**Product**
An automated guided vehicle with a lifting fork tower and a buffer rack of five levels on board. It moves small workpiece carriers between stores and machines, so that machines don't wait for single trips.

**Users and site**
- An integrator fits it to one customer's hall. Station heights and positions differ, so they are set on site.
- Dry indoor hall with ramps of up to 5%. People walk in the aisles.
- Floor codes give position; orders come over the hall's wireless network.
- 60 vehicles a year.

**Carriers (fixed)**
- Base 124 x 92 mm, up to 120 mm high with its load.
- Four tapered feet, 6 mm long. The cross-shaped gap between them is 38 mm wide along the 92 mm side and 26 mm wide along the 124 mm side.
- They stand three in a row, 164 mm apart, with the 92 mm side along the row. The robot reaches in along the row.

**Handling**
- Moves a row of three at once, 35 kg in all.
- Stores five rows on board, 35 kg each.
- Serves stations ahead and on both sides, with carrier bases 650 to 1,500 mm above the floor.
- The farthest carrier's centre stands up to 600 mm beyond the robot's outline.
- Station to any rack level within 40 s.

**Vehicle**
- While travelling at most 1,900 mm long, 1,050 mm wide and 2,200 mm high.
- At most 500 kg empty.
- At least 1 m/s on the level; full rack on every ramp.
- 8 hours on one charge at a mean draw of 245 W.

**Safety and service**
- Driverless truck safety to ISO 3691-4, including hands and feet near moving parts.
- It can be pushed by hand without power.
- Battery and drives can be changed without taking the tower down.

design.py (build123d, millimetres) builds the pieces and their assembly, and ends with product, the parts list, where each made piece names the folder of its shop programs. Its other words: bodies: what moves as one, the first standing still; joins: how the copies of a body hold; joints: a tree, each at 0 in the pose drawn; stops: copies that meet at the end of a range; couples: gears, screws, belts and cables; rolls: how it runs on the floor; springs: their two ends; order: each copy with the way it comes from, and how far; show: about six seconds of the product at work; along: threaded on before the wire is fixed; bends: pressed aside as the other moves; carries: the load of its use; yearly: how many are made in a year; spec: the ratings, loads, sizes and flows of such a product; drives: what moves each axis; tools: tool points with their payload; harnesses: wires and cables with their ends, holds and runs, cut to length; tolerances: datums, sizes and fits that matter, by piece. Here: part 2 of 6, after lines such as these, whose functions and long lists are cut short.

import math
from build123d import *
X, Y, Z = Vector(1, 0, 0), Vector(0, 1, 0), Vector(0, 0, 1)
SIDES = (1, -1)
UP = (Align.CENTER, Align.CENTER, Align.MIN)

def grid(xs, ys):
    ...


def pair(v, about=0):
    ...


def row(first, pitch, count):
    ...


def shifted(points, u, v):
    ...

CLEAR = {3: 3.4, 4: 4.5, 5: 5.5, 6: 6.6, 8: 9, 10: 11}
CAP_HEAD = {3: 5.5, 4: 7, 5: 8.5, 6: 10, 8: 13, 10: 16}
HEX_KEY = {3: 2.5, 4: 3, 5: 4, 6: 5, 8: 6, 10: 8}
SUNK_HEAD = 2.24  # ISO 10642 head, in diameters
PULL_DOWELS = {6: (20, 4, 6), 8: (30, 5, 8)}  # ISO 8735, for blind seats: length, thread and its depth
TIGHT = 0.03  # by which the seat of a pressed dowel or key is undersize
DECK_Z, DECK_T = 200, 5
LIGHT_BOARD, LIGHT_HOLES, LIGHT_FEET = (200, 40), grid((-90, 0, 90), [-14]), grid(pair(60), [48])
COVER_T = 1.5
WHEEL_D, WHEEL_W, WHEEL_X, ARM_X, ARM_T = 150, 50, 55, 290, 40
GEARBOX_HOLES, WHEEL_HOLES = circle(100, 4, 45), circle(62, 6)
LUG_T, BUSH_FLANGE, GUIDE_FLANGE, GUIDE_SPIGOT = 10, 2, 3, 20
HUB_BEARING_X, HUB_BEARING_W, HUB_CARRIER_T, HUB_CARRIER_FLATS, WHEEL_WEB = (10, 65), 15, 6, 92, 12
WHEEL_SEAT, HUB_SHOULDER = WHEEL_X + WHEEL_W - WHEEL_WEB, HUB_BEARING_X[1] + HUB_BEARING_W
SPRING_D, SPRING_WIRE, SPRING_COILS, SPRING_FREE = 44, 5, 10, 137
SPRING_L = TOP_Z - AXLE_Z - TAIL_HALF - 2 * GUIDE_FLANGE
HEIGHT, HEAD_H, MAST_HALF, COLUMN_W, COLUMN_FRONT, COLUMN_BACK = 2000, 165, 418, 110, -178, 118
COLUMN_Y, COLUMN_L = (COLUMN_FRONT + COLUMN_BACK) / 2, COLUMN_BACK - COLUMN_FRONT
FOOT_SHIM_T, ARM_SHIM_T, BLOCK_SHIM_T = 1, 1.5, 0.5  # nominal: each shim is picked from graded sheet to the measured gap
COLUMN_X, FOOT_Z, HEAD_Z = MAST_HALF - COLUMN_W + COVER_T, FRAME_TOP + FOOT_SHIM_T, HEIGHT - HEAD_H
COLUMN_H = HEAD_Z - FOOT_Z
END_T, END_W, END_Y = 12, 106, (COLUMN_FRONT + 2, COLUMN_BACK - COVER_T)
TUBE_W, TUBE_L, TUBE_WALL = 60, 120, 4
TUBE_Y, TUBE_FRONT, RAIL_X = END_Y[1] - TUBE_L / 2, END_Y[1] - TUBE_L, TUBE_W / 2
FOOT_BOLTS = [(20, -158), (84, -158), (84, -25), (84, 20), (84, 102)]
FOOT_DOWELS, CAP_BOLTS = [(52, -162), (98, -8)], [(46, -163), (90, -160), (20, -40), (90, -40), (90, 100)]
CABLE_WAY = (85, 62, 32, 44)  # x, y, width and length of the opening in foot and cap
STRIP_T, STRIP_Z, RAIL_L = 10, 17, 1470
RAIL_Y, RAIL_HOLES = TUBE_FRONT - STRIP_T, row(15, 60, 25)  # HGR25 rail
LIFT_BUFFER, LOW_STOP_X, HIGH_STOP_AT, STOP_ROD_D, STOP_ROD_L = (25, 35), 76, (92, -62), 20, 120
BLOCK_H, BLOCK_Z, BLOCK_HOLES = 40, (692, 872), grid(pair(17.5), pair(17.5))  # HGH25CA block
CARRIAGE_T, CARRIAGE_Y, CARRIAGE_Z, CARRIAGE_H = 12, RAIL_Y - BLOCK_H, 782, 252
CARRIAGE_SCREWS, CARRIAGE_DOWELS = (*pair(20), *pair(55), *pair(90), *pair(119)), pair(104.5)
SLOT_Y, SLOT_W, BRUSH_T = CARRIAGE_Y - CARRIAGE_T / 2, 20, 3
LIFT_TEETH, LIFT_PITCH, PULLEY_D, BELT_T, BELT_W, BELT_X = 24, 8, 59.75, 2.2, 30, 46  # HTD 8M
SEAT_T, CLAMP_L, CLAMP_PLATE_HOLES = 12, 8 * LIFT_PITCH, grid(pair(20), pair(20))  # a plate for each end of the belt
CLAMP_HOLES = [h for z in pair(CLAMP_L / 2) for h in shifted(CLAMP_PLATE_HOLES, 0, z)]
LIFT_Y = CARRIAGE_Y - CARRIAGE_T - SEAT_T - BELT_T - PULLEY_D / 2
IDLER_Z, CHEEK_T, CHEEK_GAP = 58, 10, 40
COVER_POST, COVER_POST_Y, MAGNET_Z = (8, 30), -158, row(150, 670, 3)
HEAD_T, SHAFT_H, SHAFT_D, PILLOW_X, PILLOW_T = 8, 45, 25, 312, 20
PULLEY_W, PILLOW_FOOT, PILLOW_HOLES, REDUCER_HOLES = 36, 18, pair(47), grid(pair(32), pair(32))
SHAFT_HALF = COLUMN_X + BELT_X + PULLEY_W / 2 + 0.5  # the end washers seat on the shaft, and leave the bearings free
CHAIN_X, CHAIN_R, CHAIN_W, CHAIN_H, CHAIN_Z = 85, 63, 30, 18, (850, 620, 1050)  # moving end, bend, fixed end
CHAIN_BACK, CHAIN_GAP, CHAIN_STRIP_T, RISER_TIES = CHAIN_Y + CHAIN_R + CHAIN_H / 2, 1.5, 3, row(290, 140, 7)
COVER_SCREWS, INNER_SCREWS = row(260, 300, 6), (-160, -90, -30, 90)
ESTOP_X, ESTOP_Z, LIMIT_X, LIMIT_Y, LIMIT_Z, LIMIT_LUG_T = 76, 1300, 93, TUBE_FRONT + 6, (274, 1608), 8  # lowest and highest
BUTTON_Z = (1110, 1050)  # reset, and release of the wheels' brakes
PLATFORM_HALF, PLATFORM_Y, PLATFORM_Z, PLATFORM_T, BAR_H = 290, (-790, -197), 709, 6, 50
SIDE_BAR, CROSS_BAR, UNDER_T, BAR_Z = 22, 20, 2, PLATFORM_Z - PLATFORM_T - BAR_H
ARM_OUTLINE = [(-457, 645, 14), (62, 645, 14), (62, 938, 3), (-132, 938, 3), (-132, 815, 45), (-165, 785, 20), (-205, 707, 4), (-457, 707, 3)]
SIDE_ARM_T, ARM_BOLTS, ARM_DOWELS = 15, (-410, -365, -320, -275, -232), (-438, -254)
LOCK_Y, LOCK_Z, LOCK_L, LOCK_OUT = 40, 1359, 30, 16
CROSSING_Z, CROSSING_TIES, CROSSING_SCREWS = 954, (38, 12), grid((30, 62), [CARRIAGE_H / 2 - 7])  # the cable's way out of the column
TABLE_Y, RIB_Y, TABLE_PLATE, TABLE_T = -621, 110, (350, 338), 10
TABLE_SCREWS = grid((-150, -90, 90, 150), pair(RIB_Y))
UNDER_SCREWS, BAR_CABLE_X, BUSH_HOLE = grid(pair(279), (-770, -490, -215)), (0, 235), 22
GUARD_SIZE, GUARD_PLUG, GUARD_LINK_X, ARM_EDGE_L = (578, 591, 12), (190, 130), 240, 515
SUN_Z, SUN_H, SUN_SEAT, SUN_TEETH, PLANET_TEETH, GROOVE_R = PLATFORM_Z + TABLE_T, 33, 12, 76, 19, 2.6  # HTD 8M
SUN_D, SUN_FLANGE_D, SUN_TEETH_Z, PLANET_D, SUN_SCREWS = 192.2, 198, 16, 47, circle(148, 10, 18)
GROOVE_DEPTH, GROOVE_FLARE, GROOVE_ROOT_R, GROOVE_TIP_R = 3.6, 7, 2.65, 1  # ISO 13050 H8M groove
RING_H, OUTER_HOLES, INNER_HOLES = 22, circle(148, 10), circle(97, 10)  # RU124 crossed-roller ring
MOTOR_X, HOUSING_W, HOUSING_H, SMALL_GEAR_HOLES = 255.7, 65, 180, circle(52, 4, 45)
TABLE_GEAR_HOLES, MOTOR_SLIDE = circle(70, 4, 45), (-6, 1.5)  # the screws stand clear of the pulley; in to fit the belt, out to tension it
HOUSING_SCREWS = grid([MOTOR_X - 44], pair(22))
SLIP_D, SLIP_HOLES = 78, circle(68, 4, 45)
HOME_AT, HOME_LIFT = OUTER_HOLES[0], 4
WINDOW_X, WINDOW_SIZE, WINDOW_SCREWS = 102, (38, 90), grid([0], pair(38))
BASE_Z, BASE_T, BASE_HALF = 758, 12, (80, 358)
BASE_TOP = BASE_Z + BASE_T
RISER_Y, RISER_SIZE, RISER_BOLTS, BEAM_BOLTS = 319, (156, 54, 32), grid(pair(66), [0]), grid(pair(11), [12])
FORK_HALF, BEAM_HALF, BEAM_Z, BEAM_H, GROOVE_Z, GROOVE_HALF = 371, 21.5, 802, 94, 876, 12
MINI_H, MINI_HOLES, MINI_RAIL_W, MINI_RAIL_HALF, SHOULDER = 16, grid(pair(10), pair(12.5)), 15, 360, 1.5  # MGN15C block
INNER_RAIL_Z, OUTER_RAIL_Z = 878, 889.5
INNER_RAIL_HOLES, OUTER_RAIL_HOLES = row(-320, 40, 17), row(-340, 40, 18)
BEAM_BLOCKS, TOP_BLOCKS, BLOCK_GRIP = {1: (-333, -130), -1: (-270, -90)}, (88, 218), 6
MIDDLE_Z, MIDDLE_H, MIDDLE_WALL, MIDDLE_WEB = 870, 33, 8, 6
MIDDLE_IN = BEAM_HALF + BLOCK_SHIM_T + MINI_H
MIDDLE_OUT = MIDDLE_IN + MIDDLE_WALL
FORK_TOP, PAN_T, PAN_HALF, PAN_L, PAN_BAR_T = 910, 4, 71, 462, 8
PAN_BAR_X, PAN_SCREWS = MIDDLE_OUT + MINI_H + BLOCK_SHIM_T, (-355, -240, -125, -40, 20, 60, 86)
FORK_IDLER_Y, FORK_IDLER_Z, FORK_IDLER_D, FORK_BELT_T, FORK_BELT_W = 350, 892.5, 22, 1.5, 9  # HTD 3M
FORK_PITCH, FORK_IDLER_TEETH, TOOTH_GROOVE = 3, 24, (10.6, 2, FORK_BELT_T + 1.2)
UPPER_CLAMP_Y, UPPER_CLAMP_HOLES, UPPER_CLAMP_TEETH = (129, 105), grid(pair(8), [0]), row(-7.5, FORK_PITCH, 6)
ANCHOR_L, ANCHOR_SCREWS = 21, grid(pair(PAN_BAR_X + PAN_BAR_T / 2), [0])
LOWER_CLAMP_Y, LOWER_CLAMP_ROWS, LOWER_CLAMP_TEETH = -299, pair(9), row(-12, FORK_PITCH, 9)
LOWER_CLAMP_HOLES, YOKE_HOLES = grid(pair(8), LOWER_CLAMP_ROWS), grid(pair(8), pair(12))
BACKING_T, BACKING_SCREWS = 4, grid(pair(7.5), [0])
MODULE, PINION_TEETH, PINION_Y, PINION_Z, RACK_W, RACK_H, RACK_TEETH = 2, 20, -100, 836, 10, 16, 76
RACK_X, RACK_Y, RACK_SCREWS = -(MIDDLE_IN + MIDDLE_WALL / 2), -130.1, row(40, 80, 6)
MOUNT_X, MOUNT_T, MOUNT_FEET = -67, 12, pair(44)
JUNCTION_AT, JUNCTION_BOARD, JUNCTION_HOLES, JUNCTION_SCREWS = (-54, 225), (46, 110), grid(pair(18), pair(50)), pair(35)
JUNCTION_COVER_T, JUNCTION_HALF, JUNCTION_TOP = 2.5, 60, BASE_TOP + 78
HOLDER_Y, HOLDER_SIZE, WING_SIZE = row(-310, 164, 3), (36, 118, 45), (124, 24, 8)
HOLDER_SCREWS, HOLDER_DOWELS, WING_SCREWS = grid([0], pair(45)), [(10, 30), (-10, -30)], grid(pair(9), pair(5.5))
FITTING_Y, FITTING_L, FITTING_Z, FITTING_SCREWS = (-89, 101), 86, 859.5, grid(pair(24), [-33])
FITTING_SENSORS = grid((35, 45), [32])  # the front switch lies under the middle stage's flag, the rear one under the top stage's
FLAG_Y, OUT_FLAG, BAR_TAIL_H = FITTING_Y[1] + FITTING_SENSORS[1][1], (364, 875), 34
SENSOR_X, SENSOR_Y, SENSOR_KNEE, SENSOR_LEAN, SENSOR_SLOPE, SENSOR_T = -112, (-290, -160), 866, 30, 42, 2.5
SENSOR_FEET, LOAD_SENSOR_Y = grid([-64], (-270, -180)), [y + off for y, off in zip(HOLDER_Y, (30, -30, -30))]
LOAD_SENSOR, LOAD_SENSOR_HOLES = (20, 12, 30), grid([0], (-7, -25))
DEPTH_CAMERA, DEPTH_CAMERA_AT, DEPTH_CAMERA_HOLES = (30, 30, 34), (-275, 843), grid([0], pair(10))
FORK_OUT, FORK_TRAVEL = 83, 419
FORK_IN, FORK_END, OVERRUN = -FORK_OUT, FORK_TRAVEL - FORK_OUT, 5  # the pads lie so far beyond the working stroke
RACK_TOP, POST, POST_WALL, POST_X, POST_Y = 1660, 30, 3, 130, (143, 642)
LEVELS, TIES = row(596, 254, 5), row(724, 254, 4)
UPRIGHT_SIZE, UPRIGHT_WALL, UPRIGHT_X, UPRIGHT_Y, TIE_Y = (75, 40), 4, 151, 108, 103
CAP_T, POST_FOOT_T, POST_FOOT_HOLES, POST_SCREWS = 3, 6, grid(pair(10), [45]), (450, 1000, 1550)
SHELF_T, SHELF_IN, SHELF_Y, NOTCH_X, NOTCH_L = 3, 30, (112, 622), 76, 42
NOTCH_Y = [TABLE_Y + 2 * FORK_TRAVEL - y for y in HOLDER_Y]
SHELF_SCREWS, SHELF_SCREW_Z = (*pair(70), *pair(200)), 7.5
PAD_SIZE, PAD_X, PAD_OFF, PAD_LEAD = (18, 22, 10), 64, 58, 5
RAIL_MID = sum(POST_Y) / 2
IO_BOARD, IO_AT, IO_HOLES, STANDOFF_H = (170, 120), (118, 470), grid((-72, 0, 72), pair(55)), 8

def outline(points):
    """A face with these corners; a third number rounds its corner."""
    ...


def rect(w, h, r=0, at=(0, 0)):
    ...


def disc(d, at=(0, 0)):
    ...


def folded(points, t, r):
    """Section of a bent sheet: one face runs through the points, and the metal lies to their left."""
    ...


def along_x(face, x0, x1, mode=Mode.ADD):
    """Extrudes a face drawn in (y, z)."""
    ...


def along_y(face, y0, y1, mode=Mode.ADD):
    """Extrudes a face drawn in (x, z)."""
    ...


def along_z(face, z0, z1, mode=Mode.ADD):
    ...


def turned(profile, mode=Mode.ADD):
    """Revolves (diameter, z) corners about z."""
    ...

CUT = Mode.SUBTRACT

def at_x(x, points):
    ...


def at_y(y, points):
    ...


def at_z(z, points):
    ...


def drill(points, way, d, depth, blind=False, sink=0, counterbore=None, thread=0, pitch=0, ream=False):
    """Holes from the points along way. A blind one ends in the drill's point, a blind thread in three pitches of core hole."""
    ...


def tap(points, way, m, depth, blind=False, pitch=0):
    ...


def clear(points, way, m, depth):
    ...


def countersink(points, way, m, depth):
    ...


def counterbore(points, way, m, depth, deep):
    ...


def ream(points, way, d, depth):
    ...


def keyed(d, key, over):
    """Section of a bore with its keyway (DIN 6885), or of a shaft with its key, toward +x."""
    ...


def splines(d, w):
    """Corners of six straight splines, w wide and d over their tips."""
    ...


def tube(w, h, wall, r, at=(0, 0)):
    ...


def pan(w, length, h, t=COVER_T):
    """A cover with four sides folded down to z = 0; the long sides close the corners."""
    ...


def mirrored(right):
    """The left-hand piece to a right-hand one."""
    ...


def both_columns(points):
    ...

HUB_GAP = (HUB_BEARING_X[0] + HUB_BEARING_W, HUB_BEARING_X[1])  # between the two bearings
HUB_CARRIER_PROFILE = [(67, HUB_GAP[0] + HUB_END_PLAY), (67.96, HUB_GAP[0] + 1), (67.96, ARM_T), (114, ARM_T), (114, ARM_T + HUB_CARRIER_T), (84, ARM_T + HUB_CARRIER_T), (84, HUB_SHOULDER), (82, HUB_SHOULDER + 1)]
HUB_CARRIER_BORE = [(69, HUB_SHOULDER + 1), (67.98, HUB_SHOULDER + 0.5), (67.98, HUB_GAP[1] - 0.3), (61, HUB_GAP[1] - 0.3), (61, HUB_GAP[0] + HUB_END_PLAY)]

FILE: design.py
def make_hub_carrier():
    """Its spigot locates the inner bearing in the arm, and its nose holds the outer one."""
    with BuildPart() as p:
        turned(HUB_CARRIER_PROFILE + HUB_CARRIER_BORE)
        for y in pair(HUB_CARRIER_FLATS / 2 + 10):  # flush with the arm
            along_z(rect(120, 20, at=(0, y)), ARM_T, ARM_T + HUB_CARRIER_T, CUT)
        clear(at_z(ARM_T, GEARBOX_HOLES), Z, 6, HUB_CARRIER_T)
    return p.part


HUB_SPACER = (40.2, 47, HUB_GAP[1] - HUB_GAP[0])


def make_hub_spacer():
    return make_ring(*HUB_SPACER)


# 40 k6 in two 6008 bearings, and relieved between them
HUB_PROFILE = [(39, 6), (40.01, 6.5), (40.01, HUB_SHOULDER), (47, HUB_SHOULDER), (47, WHEEL_SEAT - 8), (78, WHEEL_SEAT - 8), (78, WHEEL_SEAT), (40, WHEEL_SEAT), (40, WHEEL_SEAT + 5.5), (39, WHEEL_SEAT + 6)]
HUB_RELIEF = [(40.01, HUB_GAP[0] + 3), (39.6, HUB_GAP[0] + 5), (39.6, HUB_GAP[1] - 5), (40.01, HUB_GAP[1] - 3)]
# ISO 14 spline 6 x 16 x 20, greased. It is short, lies in the inner bearing's plane and has play all round, so the gearbox's shaft passes torque only
SPLINE_BORE, SPLINE_SLOT, SPLINE_END, HUB_BORE = 16.2, (20.4, 4.08), 28, 22
HUB_GROOVE = (37.5, 8.15, 10)  # DIN 471 circlip 40


def groove(d, z0, z1):
    turned([(d, z0), (d + 10, z0), (d + 10, z1), (d, z1)], CUT)


def make_wheel_hub():
    with BuildPart() as p:
        turned([(SPLINE_BORE, 6), *HUB_PROFILE[:2], *HUB_RELIEF, *HUB_PROFILE[2:], (HUB_BORE, WHEEL_SEAT + 6), (HUB_BORE, SPLINE_END), (SPLINE_BORE, SPLINE_END)])
        groove(*HUB_GROOVE)
        along_z(outline(splines(*SPLINE_SLOT)), 6, SPLINE_END, CUT)
        tap(at_z(WHEEL_SEAT, WHEEL_HOLES), -Z, 6, 8)
    return p.part


PIN_GRIP = ARM_T + 2 * (BUSH_FLANGE + LUG_T) + 1
PIN_PROFILE = [(21, -4), (21, 0), (15.96, 0), (15.96, PIN_GRIP + 4), (14, PIN_GRIP + 5)]
PIN_GROOVE = (15.2, PIN_GRIP + 0.4, PIN_GRIP + 1.5)  # DIN 471 circlip 16


def make_pivot_pin():
    with BuildPart() as p:
        turned([(0, -4), *PIN_PROFILE, (0, PIN_GRIP + 5)])
        groove(*PIN_GROOVE)
    return p.part


def guide_body(h):
    return [(SPRING_D, 0), (SPRING_D, GUIDE_FLANGE), (32, GUIDE_FLANGE), (32, h - 3), (28, h)]


GUIDE_H, GUIDE_THREAD, SEAT_H, SEAT_BORE = 53, 20, 27, 16
GUIDE_PROFILE = [(GUIDE_SPIGOT - 6, -8), (GUIDE_SPIGOT, -4), (GUIDE_SPIGOT, 0), *guide_body(GUIDE_H)]
SEAT_PROFILE = [(GUIDE_SPIGOT - 1.1, -5), (GUIDE_SPIGOT - 0.1, -4.5), (GUIDE_SPIGOT - 0.1, 0), *guide_body(SEAT_H)]


def make_spring_guide():
    """The tie bolt draws it down on the spring, and its cone finds the hole in the top plate."""
    with BuildPart() as p:
        turned([(CLEAR[8], -8), *GUIDE_PROFILE, (0, GUIDE_H), (0, GUIDE_H - GUIDE_THREAD), (CLEAR[8], GUIDE_H - GUIDE_THREAD)])
        tap([GUIDE_H * Z], -Z, 8, GUIDE_THREAD)
    return p.part


def make_spring_seat():
    """It stands in the arm's tail, and swings clear of the tie bolt."""
    with BuildPart() as p:
        turned([(SEAT_BORE, -5), *SEAT_PROFILE, (SEAT_BORE, SEAT_H)])
    return p.part


def make_wheel_spring():
    with BuildPart() as p:
        Cylinder(SPRING_D / 2, SPRING_L, align=UP)
        Cylinder(SPRING_D / 2 - SPRING_WIRE, SPRING_L, align=UP, mode=CUT)
    return p.part


# ---------------------------------------------------------------- mast

def cable_notch(s=1):
    x, y, w, length = CABLE_WAY
    return rect(2 * w, length, 8, (s * (x + w / 2), y))


def end_plate():
    along_z(rect(END_W, END_Y[1] - END_Y[0], 3, (END_W / 2, sum(END_Y) / 2)), -END_T / 2, END_T / 2)
    along_z(cable_notch(), -END_T / 2, END_T / 2, CUT)


def make_column_foot():
    with BuildPart() as p:
        end_plate()
        drill(at_z(END_T / 2, FOOT_BOLTS + [(RAIL_X, TUBE_Y)]), -Z, CLEAR[10], END_T)  # the last one vents the tube
        ream(at_z(END_T / 2, FOOT_DOWELS), -Z, 8 - TIGHT, END_T)
        tap([Vector(LOW_STOP_X, SLOT_Y, END_T / 2)], -Z, 6, END_T)
    return p.part


def foot_shim(y0, y1):
    """The column is set plumb by the thicknesses of its two shims."""
    t = FOOT_SHIM_T
    along_z(rect(END_W, y1 - y0, 3, (END_W / 2, (y0 + y1) / 2)), -t / 2, t / 2)
    for holes, d in ((FOOT_BOLTS, CLEAR[10]), (FOOT_DOWELS, 10)):
        drill(at_z(t / 2, [(x, y) for x, y in holes if y0 < y < y1]), -Z, d, t)


def make_front_foot_shim():
    with BuildPart() as p:
        foot_shim(END_Y[0], LIFT_Y + 22)
    return p.part


def make_rear_foot_shim():
    with BuildPart() as p:
        foot_shim(-42, END_Y[1])
        along_z(cable_notch(), -FOOT_SHIM_T, FOOT_SHIM_T, CUT)
    return p.part


def make_column_cap():
    with BuildPart() as p:
        end_plate()
        along_z(rect(BELT_W + 10, PULLEY_D + 18, 6, (BELT_X, LIFT_Y)), -END_T / 2, END_T / 2, CUT)
        tap(at_z(END_T / 2, CAP_BOLTS), -Z, 10, END_T)
        tap(at_x(0, grid(INNER_SCREWS, [0])), X, 4, 8, blind=True)
    return p.part


def make_mast_tube():
    with BuildPart() as p:
        along_z(tube(TUBE_W, TUBE_L, TUBE_WALL, 8), END_T, COLUMN_H - END_T)
        for s, d in zip(SIDES, (11, 7.5)):  # the ties' screws pass the outer wall, and clamp only the inner one
            drill(at_x(s * TUBE_W / 2, [(TIE_Y - TUBE_Y, z - FOOT_Z) for z in TIES]), -s * X, d, TUBE_WALL)
        drill(at_x(-TUBE_W / 2, [(LOCK_Y - TUBE_Y, LOCK_Z - FOOT_Z)]), X, 13, TUBE_WALL)  # the lock screw enters here
        tap(at_y(TUBE_L / 2, [(0, z - FOOT_Z) for z in COVER_SCREWS]), -Y, 4, TUBE_WALL)
    return p.part


def make_left_mast_tube():
    return mirrored(make_mast_tube())


def make_cover_post():
    """Backs the inner strip, and the column cover's magnets hold on to it."""
    with BuildPart() as p:
        along_z(rect(*COVER_POST), END_T, COLUMN_H - END_T)
    return p.part


def make_rail_strip():
    """Welded to the bare mast tube and milled on it, before foot and cap go on: the rail lies against its shoulder."""
    with BuildPart() as p:
        along_z(outline([(-20, 0), (11.5, 0), (11.5, -2), (20, -2), (20, STRIP_T), (-20, STRIP_T)]), 0, RAIL_L)
        tap(at_y(0, grid([0], RAIL_HOLES)), Y, 6, STRIP_T)
    return p.part


def make_stop_rod():
    """It hangs from the cap, and its buffer meets the carriage plate."""
    with BuildPart() as p:
        Cylinder(STOP_ROD_D / 2, STOP_ROD_L, align=UP)
        tap([Vector()], Z, 6, 12, blind=True)
    return p.part


def make_idler_cheek():
    with BuildPart() as p:
        along_x(outline([(-22, END_T), (22, END_T), (22, IDLER_Z + 26, 10), (-22, IDLER_Z + 26, 10)]), -CHEEK_T / 2, CHEEK_T / 2)
        with BuildSketch(Plane.YZ):
            with Locations((0, IDLER_Z)):
                SlotCenterToCenter(10, CLEAR[10], rotation=90)  # the belt is tensioned in this slot
        extrude(amount=CHEEK_T, both=True, mode=CUT)
        tap([Vector(0, 0, IDLER_Z + 26)], -Z, 5, 17)
    return p.part


def tube_lug(z0, z1, t):
    along_y(outline([(TUBE_W, z0), (END_W - 2, z0, 4), (END_W - 2, z1, 4), (TUBE_W, z1)]), 0, t)


def make_switch_lug(m=8):
    with BuildPart() as p:
        tube_lug(-20, 20, LIMIT_LUG_T)
        tap([Vector(LIMIT_X, 0, 0)], Y, m, LIMIT_LUG_T, pitch=1)
    return p.part


def make_creep_switch_lug():
    return make_switch_lug(12)


def make_chain_strip():
    """The energy chain hangs in front of this strip, and its cables are tied up the back."""
    with BuildPart() as p:
        tube_lug(RISER_TIES[0] - 12, RISER_TIES[-1] + 12, CHAIN_STRIP_T)
        tap(at_y(0, grid(pair(8, CHAIN_X), [CHAIN_Z[2] + 10])), Y, 3, CHAIN_STRIP_T)
        drill(at_y(0, grid(pair(7, CHAIN_X), RISER_TIES)), Y, 6, CHAIN_STRIP_T)
    return p.part


CARRIAGE_EDGE = PLATFORM_HALF + SIDE_ARM_T + ARM_SHIM_T - COLUMN_X


def make_carriage_plate():
    with BuildPart() as p:
        along_y(outline([(CARRIAGE_EDGE, -CARRIAGE_H / 2), (102, -CARRIAGE_H / 2, 4), (102, CARRIAGE_H / 2, 4), (CARRIAGE_EDGE, CARRIAGE_H / 2)]), -CARRIAGE_T, 0)
        clear(at_y(-CARRIAGE_T, [h for z in BLOCK_Z for h in shifted(BLOCK_HOLES, RAIL_X, z - CARRIAGE_Z)]), Y, 6, CARRIAGE_T)
        tap(at_y(-CARRIAGE_T, shifted(CLAMP_HOLES, BELT_X, 0)), Y, 5, CARRIAGE_T)
        tap(at_y(-CARRIAGE_T, grid(pair(8, CHAIN_X), [CHAIN_Z[0] + 10 - CARRIAGE_Z]) + CROSSING_SCREWS), Y, 4, CARRIAGE_T)
        tap(at_x(CARRIAGE_EDGE, grid([-CARRIAGE_T / 2], CARRIAGE_SCREWS)), X, 6, 14, blind=True)
        drill(at_x(CARRIAGE_EDGE, grid([-CARRIAGE_T / 2], CARRIAGE_DOWELS)), X, 6 - TIGHT, 8, blind=True, ream=True)
    return p.part


def make_arm_shim():
    """Takes up what the welded platform lacks of the width between the carriages."""
    with BuildPart() as p:
        along_x(rect(CARRIAGE_T, CARRIAGE_H, 1), -ARM_SHIM_T / 2, ARM_SHIM_T / 2)
        clear(at_x(ARM_SHIM_T / 2, grid([0], CARRIAGE_SCREWS + CARRIAGE_DOWELS)), -X, 6, ARM_SHIM_T)
    return p.part


def make_cable_guide():
    """Holds the platform's cable in the middle of the slot."""
    low, z = CARRIAGE_H / 2 - 13, CROSSING_Z - CARRIAGE_Z
    with BuildPart() as p:
        along_y(outline([(5, low, 3), (70, low, 3), (70, low + 14, 3), (48, z + 13, 3), (5, z + 13, 3)]), -2, 0)
        clear(at_y(-2, CROSSING_SCREWS + grid(CROSSING_TIES, pair(6, z))), Y, 4, 2)
    return p.part


def make_belt_seat():
    with BuildPart() as p:
        along_z(rect(50, 2 * CLAMP_L, 2), 0, SEAT_T + BELT_T)
        along_z(rect(BELT_W + 1, 2 * CLAMP_L), SEAT_T, SEAT_T + BELT_T, CUT)
        clear(at_z(SEAT_T + BELT_T, CLAMP_HOLES), -Z, 5, SEAT_T + BELT_T)
    return p.part


def make_column_cover(buttons=()):
    x = COLUMN_W - COVER_T
    with BuildPart() as p:
        along_z(folded([(-COVER_T, COLUMN_FRONT), (x, COLUMN_FRONT), (x, COLUMN_BACK), (-COVER_T, COLUMN_BACK)], COVER_T, COVER_T), DECK_Z - FOOT_Z + 0.3, COLUMN_H - 0.3)
        drill(at_y(COLUMN_BACK, [(RAIL_X, z - FOOT_Z) for z in COVER_SCREWS]), -Y, 5.2, COVER_T)
        drill(at_y(COLUMN_BACK, [(ESTOP_X, z - FOOT_Z) for z in (ESTOP_Z, *buttons)]), -Y, 22.3, COVER_T)  # IEC 60947-5-1 buttons
    return p.part


def make_left_column_cover():
    return mirrored(make_column_cover(BUTTON_Z))


def inner_sheet(y0, y1, screws):
    along_x(outline([(y0, 0.3), (y1, 0.3), (y1, COLUMN_H - 0.3), (y0, COLUMN_H - 0.3)]), -COVER_T / 2, COVER_T / 2)
    clear(at_x(COVER_T / 2, grid(screws, [COLUMN_H - END_T / 2])), -X, 4, COVER_T)


def make_inner_cover():
    """The carriage plate runs in the slot between this sheet and the inner strip."""
    with BuildPart() as p:
        inner_sheet(SLOT_Y + SLOT_W / 2, END_Y[1] - 0.3, INNER_SCREWS[2:])
        drill(at_x(COVER_T / 2, [(TIE_Y, z - FOOT_Z) for z in TIES]), -X, 9, COVER_T)
        drill(at_x(COVER_T / 2, [(LOCK_Y, LOCK_Z - FOOT_Z)]), -X, 16, COVER_T)
    return p.part


def make_inner_strip():
    with BuildPart() as p:
        inner_sheet(END_Y[0], SLOT_Y - SLOT_W / 2, INNER_SCREWS[:2])
    return p.part


HEAD_COVER_SCREWS = (-300, 0, 300)


def make_head_plate():
    with BuildPart() as p:
        along_z(rect(2 * (COLUMN_X + END_W), END_Y[1] - END_Y[0], 3, (0, sum(END_Y) / 2)), 0, HEAD_T)
        for s in SIDES:
            along_z(rect(BELT_W + 10, PULLEY_D + 18, 6, (s * (COLUMN_X + BELT_X), LIFT_Y)), 0, HEAD_T, CUT)
        along_z(Pos(-COLUMN_X, 0) * cable_notch(-1), 0, HEAD_T, CUT)
        drill(at_z(HEAD_T, both_columns(CAP_BOLTS)), -Z, 12, HEAD_T)
        countersink(at_z(0, shifted(REDUCER_HOLES, 0, LIFT_Y)), Z, 8, HEAD_T)
        tap(at_z(HEAD_T, shifted(grid(pair(PILLOW_X + PILLOW_T / 2), PILLOW_HOLES), 0, LIFT_Y)), -Z, 8, HEAD_T)
        tap(at_y(END_Y[1], grid(HEAD_COVER_SCREWS, [HEAD_T / 2])), -Y, 4, 8, blind=True)
    return p.part


def make_bearing_block():
    """It finds its place on the shaft, and is then screwed down through wide holes."""
    half = [(57, 0), (57, PILLOW_FOOT, 2), (34, PILLOW_FOOT, 6), (34, 78, 20)]
    with BuildPart() as p:
        along_x(outline(half + [(-y, *rest) for y, *rest in half[::-1]]), 0, PILLOW_T)
        along_x(disc(41, (0, SHAFT_H)), 0, PILLOW_T, CUT)
        along_x(disc(46.98, (0, SHAFT_H)), PILLOW_T - 12, PILLOW_T, CUT)  # seat of a 6005 bearing
        chamfer([e for e in p.edges().filter_by(GeomType.CIRCLE).group_by(Axis.X)[-1] if e.is_closed], 0.4)
        drill(at_z(PILLOW_FOOT, grid([PILLOW_T / 2], PILLOW_HOLES)), -Z, 10, PILLOW_FOOT)
    return p.part


KEY_L, KEYWAY_W, KEY_X = 28, 8 - TIGHT, (0, *pair(COLUMN_X + BELT_X))


def make_cross_shaft():
    with BuildPart() as p:
        along_x(disc(SHAFT_D), -SHAFT_HALF, SHAFT_HALF)
        with BuildSketch(Plane.XY.offset(SHAFT_D / 2 - 4)):
            with Locations(*grid(KEY_X, [0])):
                SlotOverall(KEY_L, KEYWAY_W)  # DIN 6885 keyway 8 P9 x 4
        extrude(amount=4, mode=CUT)
        for s in SIDES:
            tap([Vector(s * SHAFT_HALF, 0, 0)], -s * X, 8, 20, blind=True)
    return p.part


SPACER_L = COLUMN_X + BELT_X - PULLEY_W / 2 - PILLOW_X - PILLOW_T


def make_pulley_spacer():
    with BuildPart() as p:
        turned([(25.2, 0), (31, 0), (31, SPACER_L), (25.2, SPACER_L)])
    return p.part


def make_head_cover():
    with BuildPart() as p:
        pan(2 * MAST_HALF, COLUMN_L, HEAD_H)
        clear(at_y(COLUMN_L / 2, grid(HEAD_COVER_SCREWS, [HEAD_T / 2])), -Y, 4, COVER_T)
    return p.part


# ---------------------------------------------------------------- platform and table

def make_side_arm():
    with BuildPart() as p:
        along_x(outline([(y, z - BAR_Z, r) for y, z, r in ARM_OUTLINE]), 0, SIDE_ARM_T)
        tap(at_x(0, grid(ARM_BOLTS, [BAR_H / 2])), X, 6, 9.5, blind=True)
        tap(at_x(0, [(LOCK_Y, CARRIAGE_Z - BAR_Z)]), X, 10, SIDE_ARM_T)
        drill(at_x(0, grid(ARM_DOWELS, [BAR_H / 2])), X, 8 - TIGHT, 11.5, blind=True, ream=True)
        counterbore(at_x(0, [(SLOT_Y, CARRIAGE_Z + z - BAR_Z) for z in CARRIAGE_SCREWS]), X, 6, SIDE_ARM_T, 6.5)
        ream(at_x(0, [(SLOT_Y, CARRIAGE_Z + z - BAR_Z) for z in CARRIAGE_DOWELS]), X, 6, SIDE_ARM_T)
    return p.part


def make_left_side_arm():
    return mirrored(make_side_arm())


PLATFORM_MID, PLATFORM_L = sum(PLATFORM_Y) / 2 - TABLE_Y, PLATFORM_Y[1] - PLATFORM_Y[0]


def make_platform_plate():
    with BuildPart() as p:
        along_z(rect(2 * PLATFORM_HALF, PLATFORM_L, at=(0, PLATFORM_MID)), 0, PLATFORM_T)
        along_z(disc(60), 0, PLATFORM_T, CUT)
        drill(at_z(PLATFORM_T, TABLE_SCREWS), -Z, 8, PLATFORM_T)
    return p.part


def make_platform_side_bar():
    with BuildPart() as p:
        along_z(rect(SIDE_BAR, PLATFORM_L, at=(0, PLATFORM_MID)), 0, BAR_H)
        clear(at_x(SIDE_BAR / 2, [(y - TABLE_Y, BAR_H / 2) for y in ARM_BOLTS]), -X, 6, SIDE_BAR)
        ream(at_x(SIDE_BAR / 2, [(y - TABLE_Y, BAR_H / 2) for y in ARM_DOWELS]), -X, 8, SIDE_BAR)
        tap(at_z(0, [(0, y - TABLE_Y) for x, y in UNDER_SCREWS if x > 0]), Z, 4, 8, blind=True)
    return p.part


def cross_bar():
    along_z(rect(2 * (PLATFORM_HALF - SIDE_BAR), CROSS_BAR), 0, BAR_H)


def make_platform_front_bar():
    with BuildPart() as p:
        cross_bar()
    return p.part


def make_platform_rear_bar():
    with BuildPart() as p:
        cross_bar()
        drill([Vector(BAR_CABLE_X[1], CROSS_BAR / 2, BAR_H / 2)], -Y, BUSH_HOLE, CROSS_BAR)
    return p.part


def make_platform_rib():
    with BuildPart() as p:
        cross_bar()
        drill([Vector(BAR_CABLE_X[0], CROSS_BAR / 2, BAR_H / 2)], -Y, BUSH_HOLE, CROSS_BAR)
        tap(at_z(BAR_H, [(x, 0) for x, y in TABLE_SCREWS if y > 0]), -Z, 6, 16, blind=True)
    return p.part


def make_under_cover():
    with BuildPart() as p:
        along_z(rect(2 * PLATFORM_HALF - 1, PLATFORM_L - 1, 1, (0, PLATFORM_MID)), 0, UNDER_T)
        drill(at_z(UNDER_T, shifted(UNDER_SCREWS, 0, -TABLE_Y)), -Z, 5.5, UNDER_T)
        drill(at_z(UNDER_T, shifted([GUARD_PLUG], 0, PLATFORM_MID)), -Z, 20, UNDER_T)
    return p.part


def make_table_plate():
    with BuildPart() as p:
        along_z(rect(*TABLE_PLATE, 55), 0, TABLE_T)
        along_z(rect(24.4, 24.4, 2), 0, TABLE_T, CUT)  # keeps the slip ring's stator from turning
        countersink(at_z(TABLE_T, TABLE_SCREWS), -Z, 6, TABLE_T)
        countersink(at_z(0, SUN_SCREWS), Z, 6, TABLE_T)
    return p.part


SUN_PROFILE = [(180, 0), (180, SUN_TEETH_Z - 2), (SUN_FLANGE_D, SUN_TEETH_Z - 2), (SUN_FLANGE_D, SUN_TEETH_Z), (SUN_D, SUN_TEETH_Z), (SUN_D, SUN_H)]
SUN_BORE = [(166, SUN_H), (165.04, SUN_H - 0.5), (165.04, SUN_SEAT), (134, SUN_SEAT), (134, 0)]


def make_sun_pulley():
    """The fixed pulley of the table, and the seat of the RU124 ring."""
    r, flare = SUN_D / 2, math.radians(GROOVE_FLARE)
    apex = r - GROOVE_DEPTH + GROOVE_ROOT_R - GROOVE_ROOT_R / math.sin(flare)
    mouth = (r - apex) * math.tan(flare)
    rim = math.sqrt(r * r - mouth * mouth)
    gap = [(Vector(rim, -mouth), GROOVE_TIP_R), (Vector(apex, 0), GROOVE_ROOT_R), (Vector(rim, mouth), GROOVE_TIP_R)]
    teeth = outline([(*tuple(at.rotate(Axis.Z, 360 * k / SUN_TEETH))[:2], round_r) for k in range(SUN_TEETH) for at, round_r in gap])
    with BuildPart() as p:
        turned([(0, 0), *SUN_PROFILE[:4], (0, SUN_TEETH_Z)])
        along_z(teeth, SUN_TEETH_Z, SUN_H)
        turned([(0, SUN_H), *SUN_BORE, (0, 0)], CUT)
        tap(at_z(SUN_SEAT, OUTER_HOLES), -Z, 5, SUN_SEAT)
        tap(at_z(SUN_SEAT, SUN_SCREWS), -Z, 6, SUN_SEAT)
    return p.part


TABLE_HUB_T = BASE_Z - SUN_Z - SUN_SEAT - RING_H
TABLE_HUB_PROFILE = [(79, -6), (79.98, -5.5), (79.98, 0), (112, 0), (112, TABLE_HUB_T), (57.97, TABLE_HUB_T), (57.97, TABLE_HUB_T + 5.5), (57, TABLE_HUB_T + 6)]


def make_table_hub():
    with BuildPart() as p:
        turned([(51, -6), *TABLE_HUB_PROFILE, (51, TABLE_HUB_T + 6)])
        clear(at_z(TABLE_HUB_T, INNER_HOLES), -Z, 5, TABLE_HUB_T)
    return p.part

def make_fork_base():
    """Of steel: the fork's whole tilting moment passes through it, from the risers to the hub."""
    (x, y), tip, w = BASE_HALF, MOTOR_X + HOUSING_W / 2, HOUSING_W / 2
    half = [(tip, w, 3), (MOTOR_X - 38, w, 8), (MOTOR_X - 50, 50, 8), (125, 50, 20), (x, 98, 20), (x, y, 4), (-x, y, 4)]
    with BuildPart() as p:
        along_z(outline(half + [(a, -b, r) for a, b, r in half[::-1]]), 0, BASE_T)
        along_z(disc(58), 0, BASE_T, CUT)
        along_z(rect(22, 56, 8, (WINDOW_X, 0)), 0, BASE_T, CUT)  # the belt's mesh is inspected here
        with BuildSketch():  # the motor slides in these slots to tension the belt
            with Locations((MOTOR_X + sum(MOTOR_SLIDE) / 2, 0)):
                SlotCenterToCenter(MOTOR_SLIDE[1] - MOTOR_SLIDE[0], 40.2)
                with Locations(*TABLE_GEAR_HOLES):
                    SlotCenterToCenter(MOTOR_SLIDE[1] - MOTOR_SLIDE[0], CLEAR[5])
        extrude(amount=BASE_T, mode=CUT)
        countersink(at_z(BASE_T, INNER_HOLES), -Z, 5, BASE_T)
        tap(at_z(BASE_T, [h for s in SIDES for h in shifted(RISER_BOLTS, 0, s * RISER_Y)]), -Z, 8, BASE_T)
        tap(at_z(BASE_T, [HOME_AT]), -Z, 8, BASE_T, pitch=1)
        tap(at_z(BASE_T, HOUSING_SCREWS + [(MOUNT_X + MOUNT_T / 2, PINION_Y + v) for v in MOUNT_FEET]), -Z, 5, BASE_T)
        tap(at_z(BASE_T, SLIP_HOLES + SENSOR_FEET), -Z, 4, BASE_T)
        tap(at_z(BASE_T, shifted(WINDOW_SCREWS, WINDOW_X, 0) + shifted(JUNCTION_HOLES, *JUNCTION_AT)), -Z, 3, BASE_T)
        tap(at_x(-x, [(JUNCTION_AT[1] + v, BASE_T / 2) for v in JUNCTION_SCREWS]), X, 4, 8, blind=True)
    return p.part


def make_inspection_lid():
    with BuildPart() as p:
        along_z(rect(*WINDOW_SIZE, 8), 0, 2)
        along_z(rect(36, 7, 3, (-WINDOW_SIZE[0] / 2, 14)), 0, 2, CUT)
        clear(at_z(2, WINDOW_SCREWS), -Z, 3, 2)
    return p.part


def make_junction_cover():
    """Over the junction board, on the fork's far side."""
    x, top = -BASE_HALF[0], JUNCTION_TOP
    with BuildPart() as p:
        along_y(folded([(x, BASE_Z), (x, top), (-BEAM_HALF - 1, top)], JUNCTION_COVER_T, JUNCTION_COVER_T), -JUNCTION_HALF, JUNCTION_HALF)
        clear(at_x(x, grid(JUNCTION_SCREWS, [BASE_Z + BASE_T / 2])), -X, 4, JUNCTION_COVER_T)
    return p.part


def make_motor_housing():
    with BuildPart() as p:
        along_z(tube(HOUSING_W, HOUSING_W, 2, 1), 0, HOUSING_H - CAP_T)
        drill([Vector(-HOUSING_W / 2, 0, 24)], X, 22, 2)
    return p.part


def make_housing_cap():
    with BuildPart() as p:
        along_z(rect(HOUSING_W, HOUSING_W, 1), 0, CAP_T)
    return p.part


def make_housing_foot():
    x = -HOUSING_W / 2
    with BuildPart() as p:
        along_z(outline([(x, -31), (x, 31), (x - 21, 31, 4), (x - 21, -31, 4)]), 0, CAP_T)
        with BuildSketch():  # the housing follows the motor when the belt is tensioned
            with Locations(*shifted(HOUSING_SCREWS, -MOTOR_X, 0)):
                SlotCenterToCenter(3, CLEAR[5])
        extrude(amount=CAP_T, mode=CUT)
    return p.part


# ---------------------------------------------------------------- fork

def make_riser():
    w, length, h = RISER_SIZE
    with BuildPart() as p:
        along_z(rect(w, length, 1), 0, h)
        counterbore(at_z(h, RISER_BOLTS), -Z, 8, h, 13)
        counterbore(at_z(0, BEAM_BOLTS), Z, 8, h, 18)
    return p.part


def make_fork_beam():
    with BuildPart() as p:
        along_z(rect(2 * BEAM_HALF, 2 * FORK_HALF), 0, BEAM_H)
        along_z(rect(2 * GROOVE_HALF, 2 * FORK_HALF), GROOVE_Z - BEAM_Z, BEAM_H, CUT)
        for y in (-190, 0, 190):  # pockets in the underside
            along_z(rect(32, 176, 11, (0, y)), 0, 50, CUT)
        tap(at_z(0, [(x, s * (RISER_Y + y)) for s in SIDES for x, y in BEAM_BOLTS]), Z, 8, 19, blind=True)
        for s, ys in BEAM_BLOCKS.items():  # each block is screwed on from the other side
            counterbore(at_x(-s * BEAM_HALF, [h for y in ys for h in shifted(MINI_HOLES, y, INNER_RAIL_Z - BEAM_Z)]), s * X, 3, 2 * BEAM_HALF, 2 * BEAM_HALF - BLOCK_GRIP)
        tap(at_x(BEAM_HALF, [h for y in FITTING_Y for h in shifted(FITTING_SCREWS, y, FITTING_Z - BEAM_Z)]), -X, 4, 7)
        counterbore(at_z(0, shifted(LOWER_CLAMP_HOLES, 0, LOWER_CLAMP_Y)), Z, 3, GROOVE_Z - BEAM_Z, GROOVE_Z - BEAM_Z - 20)
    return p.part


STOP_DOG_Y = LOWER_CLAMP_Y + FORK_TRAVEL + OVERRUN + 15 + 4 + 18


def make_middle_stage():
    web, floor = MIDDLE_H - MIDDLE_WEB, MIDDLE_H - 3
    with BuildPart() as p:
        along_z(rect(2 * MIDDLE_OUT, 2 * FORK_HALF), 0, MIDDLE_H)
        along_z(rect(2 * MIDDLE_IN, 2 * FORK_HALF), 0, web, CUT)
        along_z(rect(2 * GROOVE_HALF + 2, 2 * FORK_HALF), floor, MIDDLE_H, CUT)  # the belt's upper run and its clamp
        for s in SIDES:  # each rail is pushed up against a shoulder; all four are milled in one holding
            for x, z, top in ((MIDDLE_IN, INNER_RAIL_Z, web), (MIDDLE_OUT, OUTER_RAIL_Z, MIDDLE_H)):
                along_z(rect(2 * SHOULDER, 2 * FORK_HALF, at=(s * x, 0)), z + MINI_RAIL_W / 2 - MIDDLE_Z, top)
        tap(at_x(MIDDLE_OUT, shifted([OUT_FLAG], 0, -MIDDLE_Z)), -X, 5, MIDDLE_WALL)
        for s in SIDES:
            along_z(rect(10.4, 28, 3.5, (0, s * FORK_IDLER_Y)), web, floor, CUT)
            clear(at_x(s * MIDDLE_OUT, grid(INNER_RAIL_HOLES, [INNER_RAIL_Z - MIDDLE_Z])), -s * X, 4, MIDDLE_WALL)
            tap(at_x(s * MIDDLE_OUT, grid(OUTER_RAIL_HOLES, [OUTER_RAIL_Z - MIDDLE_Z])), -s * X, 3, MIDDLE_WALL + SHOULDER)
        countersink(at_z(floor, [h for y in (*pair(FORK_IDLER_Y), STOP_DOG_Y) for h in shifted(YOKE_HOLES, 0, y)]), -Z, 3, floor - web)
        countersink(at_z(MIDDLE_H, [(RACK_X, RACK_Y + y) for y in RACK_SCREWS]), -Z, 3, MIDDLE_H)
    return p.part


def make_idler_yoke():
    """Its closed end, toward +y, carries the pad that stops the stage."""
    with BuildPart() as p:
        along_z(rect(22, 45, 1, (0, 4.5)), -10, 0)
        along_z(rect(10.4, 46, 3.5, (0, -8)), -10, 0, CUT)
        tap(at_z(0, YOKE_HOLES), -Z, 3, 10)
        ream([Vector(11, 0, FORK_IDLER_Z - MIDDLE_Z - MIDDLE_H + MIDDLE_WEB)], -X, 5 - TIGHT, 22)
    return p.part


def make_stop_dog():
    with BuildPart() as p:
        along_z(rect(22, 36, 1), -10, 0)
        tap(at_z(0, YOKE_HOLES), -Z, 3, 10)
    return p.part


def belt_clamp(length, h, teeth, holes):
    """The belt's back lies in the channel, and its HTD 3M teeth in the grooves."""
    along_z(rect(22, length, 1), -h, 0)
    along_z(rect(FORK_BELT_W + 0.4, length), -FORK_BELT_T, 0, CUT)
    with BuildSketch():
        with Locations(*grid([0], teeth)):
            slots = SlotOverall(*TOOTH_GROOVE[:2])
    extrude(slots, -TOOTH_GROOVE[2], mode=CUT)
    tap(at_z(0, holes), -Z, 3, h)


def make_upper_belt_clamp():
    with BuildPart() as p:
        belt_clamp(19, 4, UPPER_CLAMP_TEETH, UPPER_CLAMP_HOLES)
    return p.part


def make_lower_belt_clamp():
    with BuildPart() as p:
        belt_clamp(30, 15, LOWER_CLAMP_TEETH, LOWER_CLAMP_HOLES + BACKING_SCREWS)
    return p.part


def make_clamp_backing():
    """Closes the lower clamp on the belt before the stage goes on the beam."""
    with BuildPart() as p:
        along_z(rect(23, 30, 3), 0, BACKING_T)
        clear(at_z(0, LOWER_CLAMP_HOLES), Z, 3, BACKING_T)
        countersink(at_z(0, BACKING_SCREWS), Z, 3, BACKING_T)
    return p.part


def make_belt_anchor():
    """Each end of the belt is clamped to one. They lie flush behind the top plate, and are levered together in their slots until the belt has 80 N."""
    with BuildPart() as p:
        along_z(rect(2 * PAN_HALF, ANCHOR_L, 1), 0, PAN_T)
        with BuildSketch():
            with Locations(*ANCHOR_SCREWS):
                SlotCenterToCenter(3, CLEAR[4], rotation=90)
        extrude(amount=PAN_T, mode=CUT)
        countersink(at_z(PAN_T, UPPER_CLAMP_HOLES), -Z, 3, PAN_T)
    return p.part


def make_block_shim():
    """Under each guide block of the fork: it sets the width, so that opposed blocks aren't strained."""
    with BuildPart() as p:
        along_x(rect(27, 32, 1), -BLOCK_SHIM_T / 2, BLOCK_SHIM_T / 2)
        clear(at_x(BLOCK_SHIM_T / 2, MINI_HOLES), -X, 3, BLOCK_SHIM_T)
    return p.part


def make_clamp_shim():
    with BuildPart() as p:
        along_z(rect(22, 17, 1), 0, 1)
        clear(at_z(1, UPPER_CLAMP_HOLES), -Z, 3, 1)
    return p.part


RACK_L, BACKLASH = RACK_TEETH * math.pi * MODULE, 0.1
RACK_LINE = MODULE - RACK_H


def make_fork_rack():
    step, slope = math.pi * MODULE, math.tan(math.radians(20))
    half = step / 4 + BACKLASH / 2
    gap = [(s * (half - h * slope), RACK_LINE + h) for s, h in ((-1, -MODULE), (1, -MODULE), (1, 1.25 * MODULE), (-1, 1.25 * MODULE))]
    with BuildPart() as p:
        along_y(rect(RACK_W, RACK_H, at=(0, -RACK_H / 2)), 0, RACK_L)
        with BuildSketch(Plane.YZ):
            with Locations(*grid(row(step / 2, step, RACK_TEETH), [0])):
                Polygon(*gap, align=None)
        extrude(amount=RACK_W, both=True, mode=CUT)
        tap(at_z(0, grid([0], RACK_SCREWS)), -Z, 3, 8, blind=True)
    return p.part


def make_fork_pinion():
    pitch_r = MODULE * PINION_TEETH / 2
    base_r, root_r, tip_r = pitch_r * math.cos(math.radians(20)), pitch_r - 1.25 * MODULE, pitch_r + MODULE

    def involute(r):
        a = math.acos(min(base_r / r, 1))
        return math.tan(a) - a

    def flank(r, s):
        a = (math.pi * MODULE / 2 - BACKLASH) / (2 * pitch_r) + involute(pitch_r) - involute(r)
        return (r * math.cos(a), s * r * math.sin(a))

    with BuildSketch() as tooth:
        with BuildLine():
            for s in SIDES:
                Spline(*[flank(base_r + (tip_r - base_r) * (k / 5) ** 1.5, s) for k in range(6)])
            ThreePointArc(flank(tip_r, 1), (tip_r, 0), flank(tip_r, -1))
            Polyline(flank(base_r, 1), (0, 0), flank(base_r, -1))
        make_face()
    with BuildPart() as p:
        with BuildSketch():
            Circle(root_r)
            with PolarLocations(0, PINION_TEETH):
                add(tooth.sketch)
        extrude(amount=RACK_W)
        along_z(keyed(14, 5, 2.3), 0, RACK_W, CUT)
    return p.part


def make_motor_mount():
    z = PINION_Z - BASE_TOP
    half = [(52, 0), (52, 15, 1), (33, 15, 4), (33, z + 31, 6)]
    with BuildPart() as p:
        along_x(outline(half + [(-y, *rest) for y, *rest in half[::-1]]), 0, MOUNT_T)
        along_x(disc(40, (0, z)), 0, MOUNT_T, CUT)
        countersink(at_x(MOUNT_T, shifted(SMALL_GEAR_HOLES, 0, z)), -X, 5, MOUNT_T)
        clear(at_z(15, grid([MOUNT_T / 2], MOUNT_FEET)), -Z, 5, 15)
    return p.part


def make_fork_top_plate():
    with BuildPart() as p:
        along_z(rect(2 * PAN_HALF, PAN_L, 2, (0, PAN_L / 2 - FORK_HALF)), 0, PAN_T)
        countersink(at_z(PAN_T, grid(pair(PAN_BAR_X + PAN_BAR_T / 2), PAN_SCREWS)), -Z, 3, PAN_T)
        countersink(at_z(0, [h for y in HOLDER_Y for h in shifted(HOLDER_SCREWS, 0, y)]), Z, 4, PAN_T)
        ream(at_z(PAN_T, [h for y in HOLDER_Y for h in shifted(HOLDER_DOWELS, 0, y)]), -Z, 4 - TIGHT, PAN_T)
    return p.part


def fork_side_bar():
    """The deeper tail carries the guide blocks."""
    y0, y1, z = TOP_BLOCKS[0] - 22, TOP_BLOCKS[1] + 22, OUTER_RAIL_Z - FORK_TOP + PAN_T
    along_x(outline([(-FORK_HALF, 0), (-FORK_HALF, -18), (y0 - 60, -18, 30), (y0, -BAR_TAIL_H, 10), (y1, -BAR_TAIL_H, 2), (y1, 0, 2)]), 0, PAN_BAR_T)
    countersink(at_x(PAN_BAR_T, [h for y in TOP_BLOCKS for h in shifted(MINI_HOLES, y, z)]), -X, 3, PAN_BAR_T)
    tap(at_z(0, grid([PAN_BAR_T / 2], PAN_SCREWS)), -Z, 3, 9, blind=True)
    tap(at_z(0, grid([PAN_BAR_T / 2], UPPER_CLAMP_Y)), -Z, 4, 10, blind=True)


def make_fork_side_bar():
    with BuildPart() as p:
        fork_side_bar()
        tap([Vector(PAN_BAR_T / 2, FLAG_Y, -BAR_TAIL_H)], Z, 4, 9, blind=True)  # for the rear switch's flag
    return p.part


def make_left_fork_side_bar():
    with BuildPart() as p:
        fork_side_bar()
    return mirrored(p.part)


def make_holder():
    w, length, h = HOLDER_SIZE
    seat = h - WING_SIZE[2] + 1
    with BuildPart() as p:
        along_z(rect(w, length, 1), 0, h)
        along_z(rect(w, WING_SIZE[1] + 0.2), seat, h, CUT)
        tap(at_z(seat, WING_SCREWS), -Z, 4, 14, blind=True)
        tap(at_z(0, HOLDER_SCREWS), Z, 4, 18, blind=True)
        drill(at_z(0, HOLDER_DOWELS), Z, 4.1, 10, blind=True)
    return p.part


def make_holder_bar():
    w, length, h = WING_SIZE
    with BuildPart() as p:
        along_z(rect(w, length, 1), 0, h)
        for s in SIDES:  # the carrier's rim sits in these steps
            along_z(rect(10, length, at=(s * w / 2, 0)), h - 1.5, h, CUT)
        countersink(at_z(h, WING_SCREWS), -Z, 4, h)
    return p.part


def make_switch_bracket(sensor=FITTING_SENSORS[1], m=12):
    t = 2.5
    with BuildPart() as p:
        along_y(folded([(57, 0), (0, 0), (0, -45)], t, t), -FITTING_L / 2, FITTING_L / 2)
        along_z(rect(20, 20, 5, (20, 0)), -t, 0, CUT)
        clear(at_x(t, FITTING_SCREWS), -X, 4, t)
        tap(at_z(0, [sensor]), -Z, m, t, pitch=1)
    return p.part


def make_front_switch_bracket():
    return make_switch_bracket(FITTING_SENSORS[0], 8)


SENSOR_AIM, SENSOR_IN = Z.rotate(Axis.Y, SENSOR_LEAN), X.rotate(Axis.Y, SENSOR_LEAN)


def on_slope(y, up, inward=0):
    """A point on the sensor bracket's leaning strip, measured from its upper outer edge."""
    return Vector(SENSOR_X, y, SENSOR_KNEE) + SENSOR_AIM * (SENSOR_SLOPE + up) + SENSOR_IN * inward


LOAD_SENSOR_SCREWS = [on_slope(y + u, v) for y in LOAD_SENSOR_Y for u, v in LOAD_SENSOR_HOLES]


def make_sensor_bracket():
    t, top = SENSOR_T, on_slope(0, 0)
    strip = [on_slope(0, up, inward) for up, inward in ((0, 0), (-32, 0), (-32, t), (0, t))]
    with BuildPart() as p:
        along_y(folded([(top.X, top.Z), (SENSOR_X, SENSOR_KNEE), (SENSOR_X, BASE_TOP), (-52, BASE_TOP)], t, t), *SENSOR_Y)
        along_y(outline([(q.X, q.Z) for q in strip]), SENSOR_Y[1], LOAD_SENSOR_Y[-1] + LOAD_SENSOR[0] / 2)
        clear(at_z(BASE_TOP + t, SENSOR_FEET), -Z, 4, t)
        clear(at_x(SENSOR_X, shifted(DEPTH_CAMERA_HOLES, *DEPTH_CAMERA_AT)), X, 4, t)
        clear(LOAD_SENSOR_SCREWS, SENSOR_IN, 3, t)
    return p.part


# ---------------------------------------------------------------- rack

POST_L, UPRIGHT_L = RACK_TOP - CAP_T - DECK_Z - POST_FOOT_T, RACK_TOP - CAP_T - DECK_Z - 1
SIDE_RAIL_L, BACK_RAIL_L = POST_Y[1] - POST_Y[0] - POST, 2 * POST_X - POST
TIE_L = COLUMN_X - COVER_T - UPRIGHT_X - UPRIGHT_SIZE[0] / 2


def make_rear_post():
    with BuildPart() as p:
        along_z(tube(POST, POST, POST_WALL, 1), 0, POST_L)
    return p.part


def make_front_post():
    with BuildPart() as p:
        along_z(tube(POST, POST, POST_WALL, 1), 0, POST_L)
        for s, d in zip(SIDES, (13, 6.8)):  # screw and washer pass the rear wall
            drill(at_y(s * POST / 2, [(0, z - DECK_Z - POST_FOOT_T) for z in POST_SCREWS]), -s * Y, d, POST_WALL)
    return p.part


def make_post_cap():
    with BuildPart() as p:
        along_z(rect(POST, POST, 1), 0, CAP_T)
    return p.part


def make_post_foot():
    with BuildPart() as p:
        along_z(rect(40, 72, 2, (0, 21)), 0, POST_FOOT_T)
        drill(at_z(POST_FOOT_T, POST_FOOT_HOLES + [(0, 0)]), -Z, 7.5, POST_FOOT_T)  # the last one vents the post
    return p.part


def make_rack_side_bar():
    with BuildPart() as p:
        along_y(tube(POST, POST, POST_WALL, 1), -SIDE_RAIL_L / 2, SIDE_RAIL_L / 2)
        drill(at_x(-POST / 2, grid(SHELF_SCREWS, [SHELF_SCREW_Z])), X, 6, POST_WALL)  # for M4 rivet nuts
    return p.part


def make_rack_back_bar():
    with BuildPart() as p:
        along_x(tube(POST, POST, POST_WALL, 1), -BACK_RAIL_L / 2, BACK_RAIL_L / 2)
        drill([Vector(0, 0, -POST / 2)], Z, 4.5, POST_WALL)  # vent
    return p.part


def make_rack_upright():
    with BuildPart() as p:
        along_z(tube(*UPRIGHT_SIZE, UPRIGHT_WALL, 1), 0, UPRIGHT_L)
        drill(at_y(UPRIGHT_SIZE[1] / 2, [(POST_X - UPRIGHT_X, z - DECK_Z - 1) for z in POST_SCREWS]), -Y, 6, UPRIGHT_WALL)  # for M4 rivet nuts
    return p.part


def make_left_rack_upright():
    return mirrored(make_rack_upright())


def make_upright_cap():
    with BuildPart() as p:
        along_z(rect(*UPRIGHT_SIZE, 1), 0, CAP_T)
    return p.part


def make_rack_tie():
    with BuildPart() as p:
        along_x(rect(POST, POST), -TIE_L, 0)
        tap([Vector(0, 0, 0)], -X, 6, 16, blind=True)
    return p.part


def make_shelf():
    x, (y0, y1), t = POST_X - POST / 2, SHELF_Y, SHELF_T
    with BuildPart() as p:
        along_y(folded([(SHELF_IN, -t), (x, -t), (x, 18)], t, t), POST_Y[0] + POST / 2 + 2, y1)
        along_z(outline([(SHELF_IN, y0, 2), (x - 8, y0, 2), (x - 8, y1), (SHELF_IN, y1)]), -t, 0)
        for y in NOTCH_Y:  # the holders' bars rise through these
            along_z(rect(2 * NOTCH_X, NOTCH_L, 2, (0, y)), -t, 0, CUT)
        clear(at_x(x, [(RAIL_MID + y, SHELF_SCREW_Z) for y in SHELF_SCREWS]), -X, 4, t)
    return p.part


def make_left_shelf():
    return mirrored(make_shelf())


def make_shelf_pad():
    """Its sloped ends lead a carrier in."""
    w, length, h = PAD_SIZE
    with BuildPart() as p:
        along_x(outline([(-length / 2, 0), (length / 2, 0), (length / 2 - PAD_LEAD, h), (PAD_LEAD - length / 2, h)]), -w / 2, w / 2)
    return p.part


# ---------------------------------------------------------------- circuit boards

BOARD_T = 1.6


def bare_board(size, holes):
    with BuildPart() as p:
        along_z(rect(*size), 0, BOARD_T)
        drill(at_z(BOARD_T, holes), -Z, 3.2, BOARD_T)
    return p.part


def make_io_board():
    return bare_board(IO_BOARD, IO_HOLES)


def make_light_board():
    return bare_board(LIGHT_BOARD, LIGHT_HOLES)


def make_junction_board():
    return bare_board(JUNCTION_BOARD, JUNCTION_HOLES)


# ---------------------------------------------------------------- standard parts

def screw(head, m, length, key, top):
    """Without the small chamfers of tip and head."""
    with BuildPart() as p:
        turned([(0, -length), (m, -length), *head, (0, top)])
        with BuildSketch(Plane.XY.offset(top)):
            RegularPolygon(key / 2, 6, major_radius=False)
        extrude(amount=-0.42 * m, mode=CUT)
    return p.part


def make_cap_screw(m, length):
    return screw([(m, 0), (CAP_HEAD[m], 0), (CAP_HEAD[m], m)], m, length, HEX_KEY[m], m)


def make_button_screw(m, length):
    return screw([(m, 0), (1.9 * m, 0), (1.9 * m, 0.08 * m), (1.72 * m, 0.22 * m), (0.8 * m, 0.55 * m)], m, length, 0.62 * m, 0.55 * m)


def make_sunk_screw(m, length):
    return screw([(m, (1 - SUNK_HEAD) * m / 2), (SUNK_HEAD * m, 0)], m, length, 0.62 * m, 0)


def make_dowel(d, length):
    with BuildPart() as p:
        turned([(0, 0), (d - 0.6, 0), (d, 0.6), (d, length - 0.6), (d - 0.6, length), (0, length)])
    return p.part


def make_pull_dowel(d):
    length, m, deep = PULL_DOWELS[d]
    pin = make_dowel(d, length)
    with BuildPart() as p:
        add(pin)
        tap([length * Z], -Z, m, deep, blind=True)
    return p.part


def make_ring(bore, d, h):
    with BuildPart() as p:
        turned([(bore, 0), (d, 0), (d, h), (bore, h)])
    return p.part


def make_hexagon(bore, flats, h):
    with BuildPart() as p:
        with BuildSketch():
            RegularPolygon(flats / 2, 6, major_radius=False)
            Circle(bore / 2, mode=CUT)
        extrude(amount=h)
    return p.part


def make_circlip(bore, d, t):
    with BuildPart() as p:
        turned([(bore, 0), (d, 0), (d, t), (bore, t)])
        along_z(rect(d, bore / 6, at=(d / 2, 0)), 0, t, CUT)
    return p.part


def make_key():
    with BuildPart() as p:
        with BuildSketch():
            SlotOverall(KEY_L - 0.2, 8)
        extrude(amount=7)
    return p.part
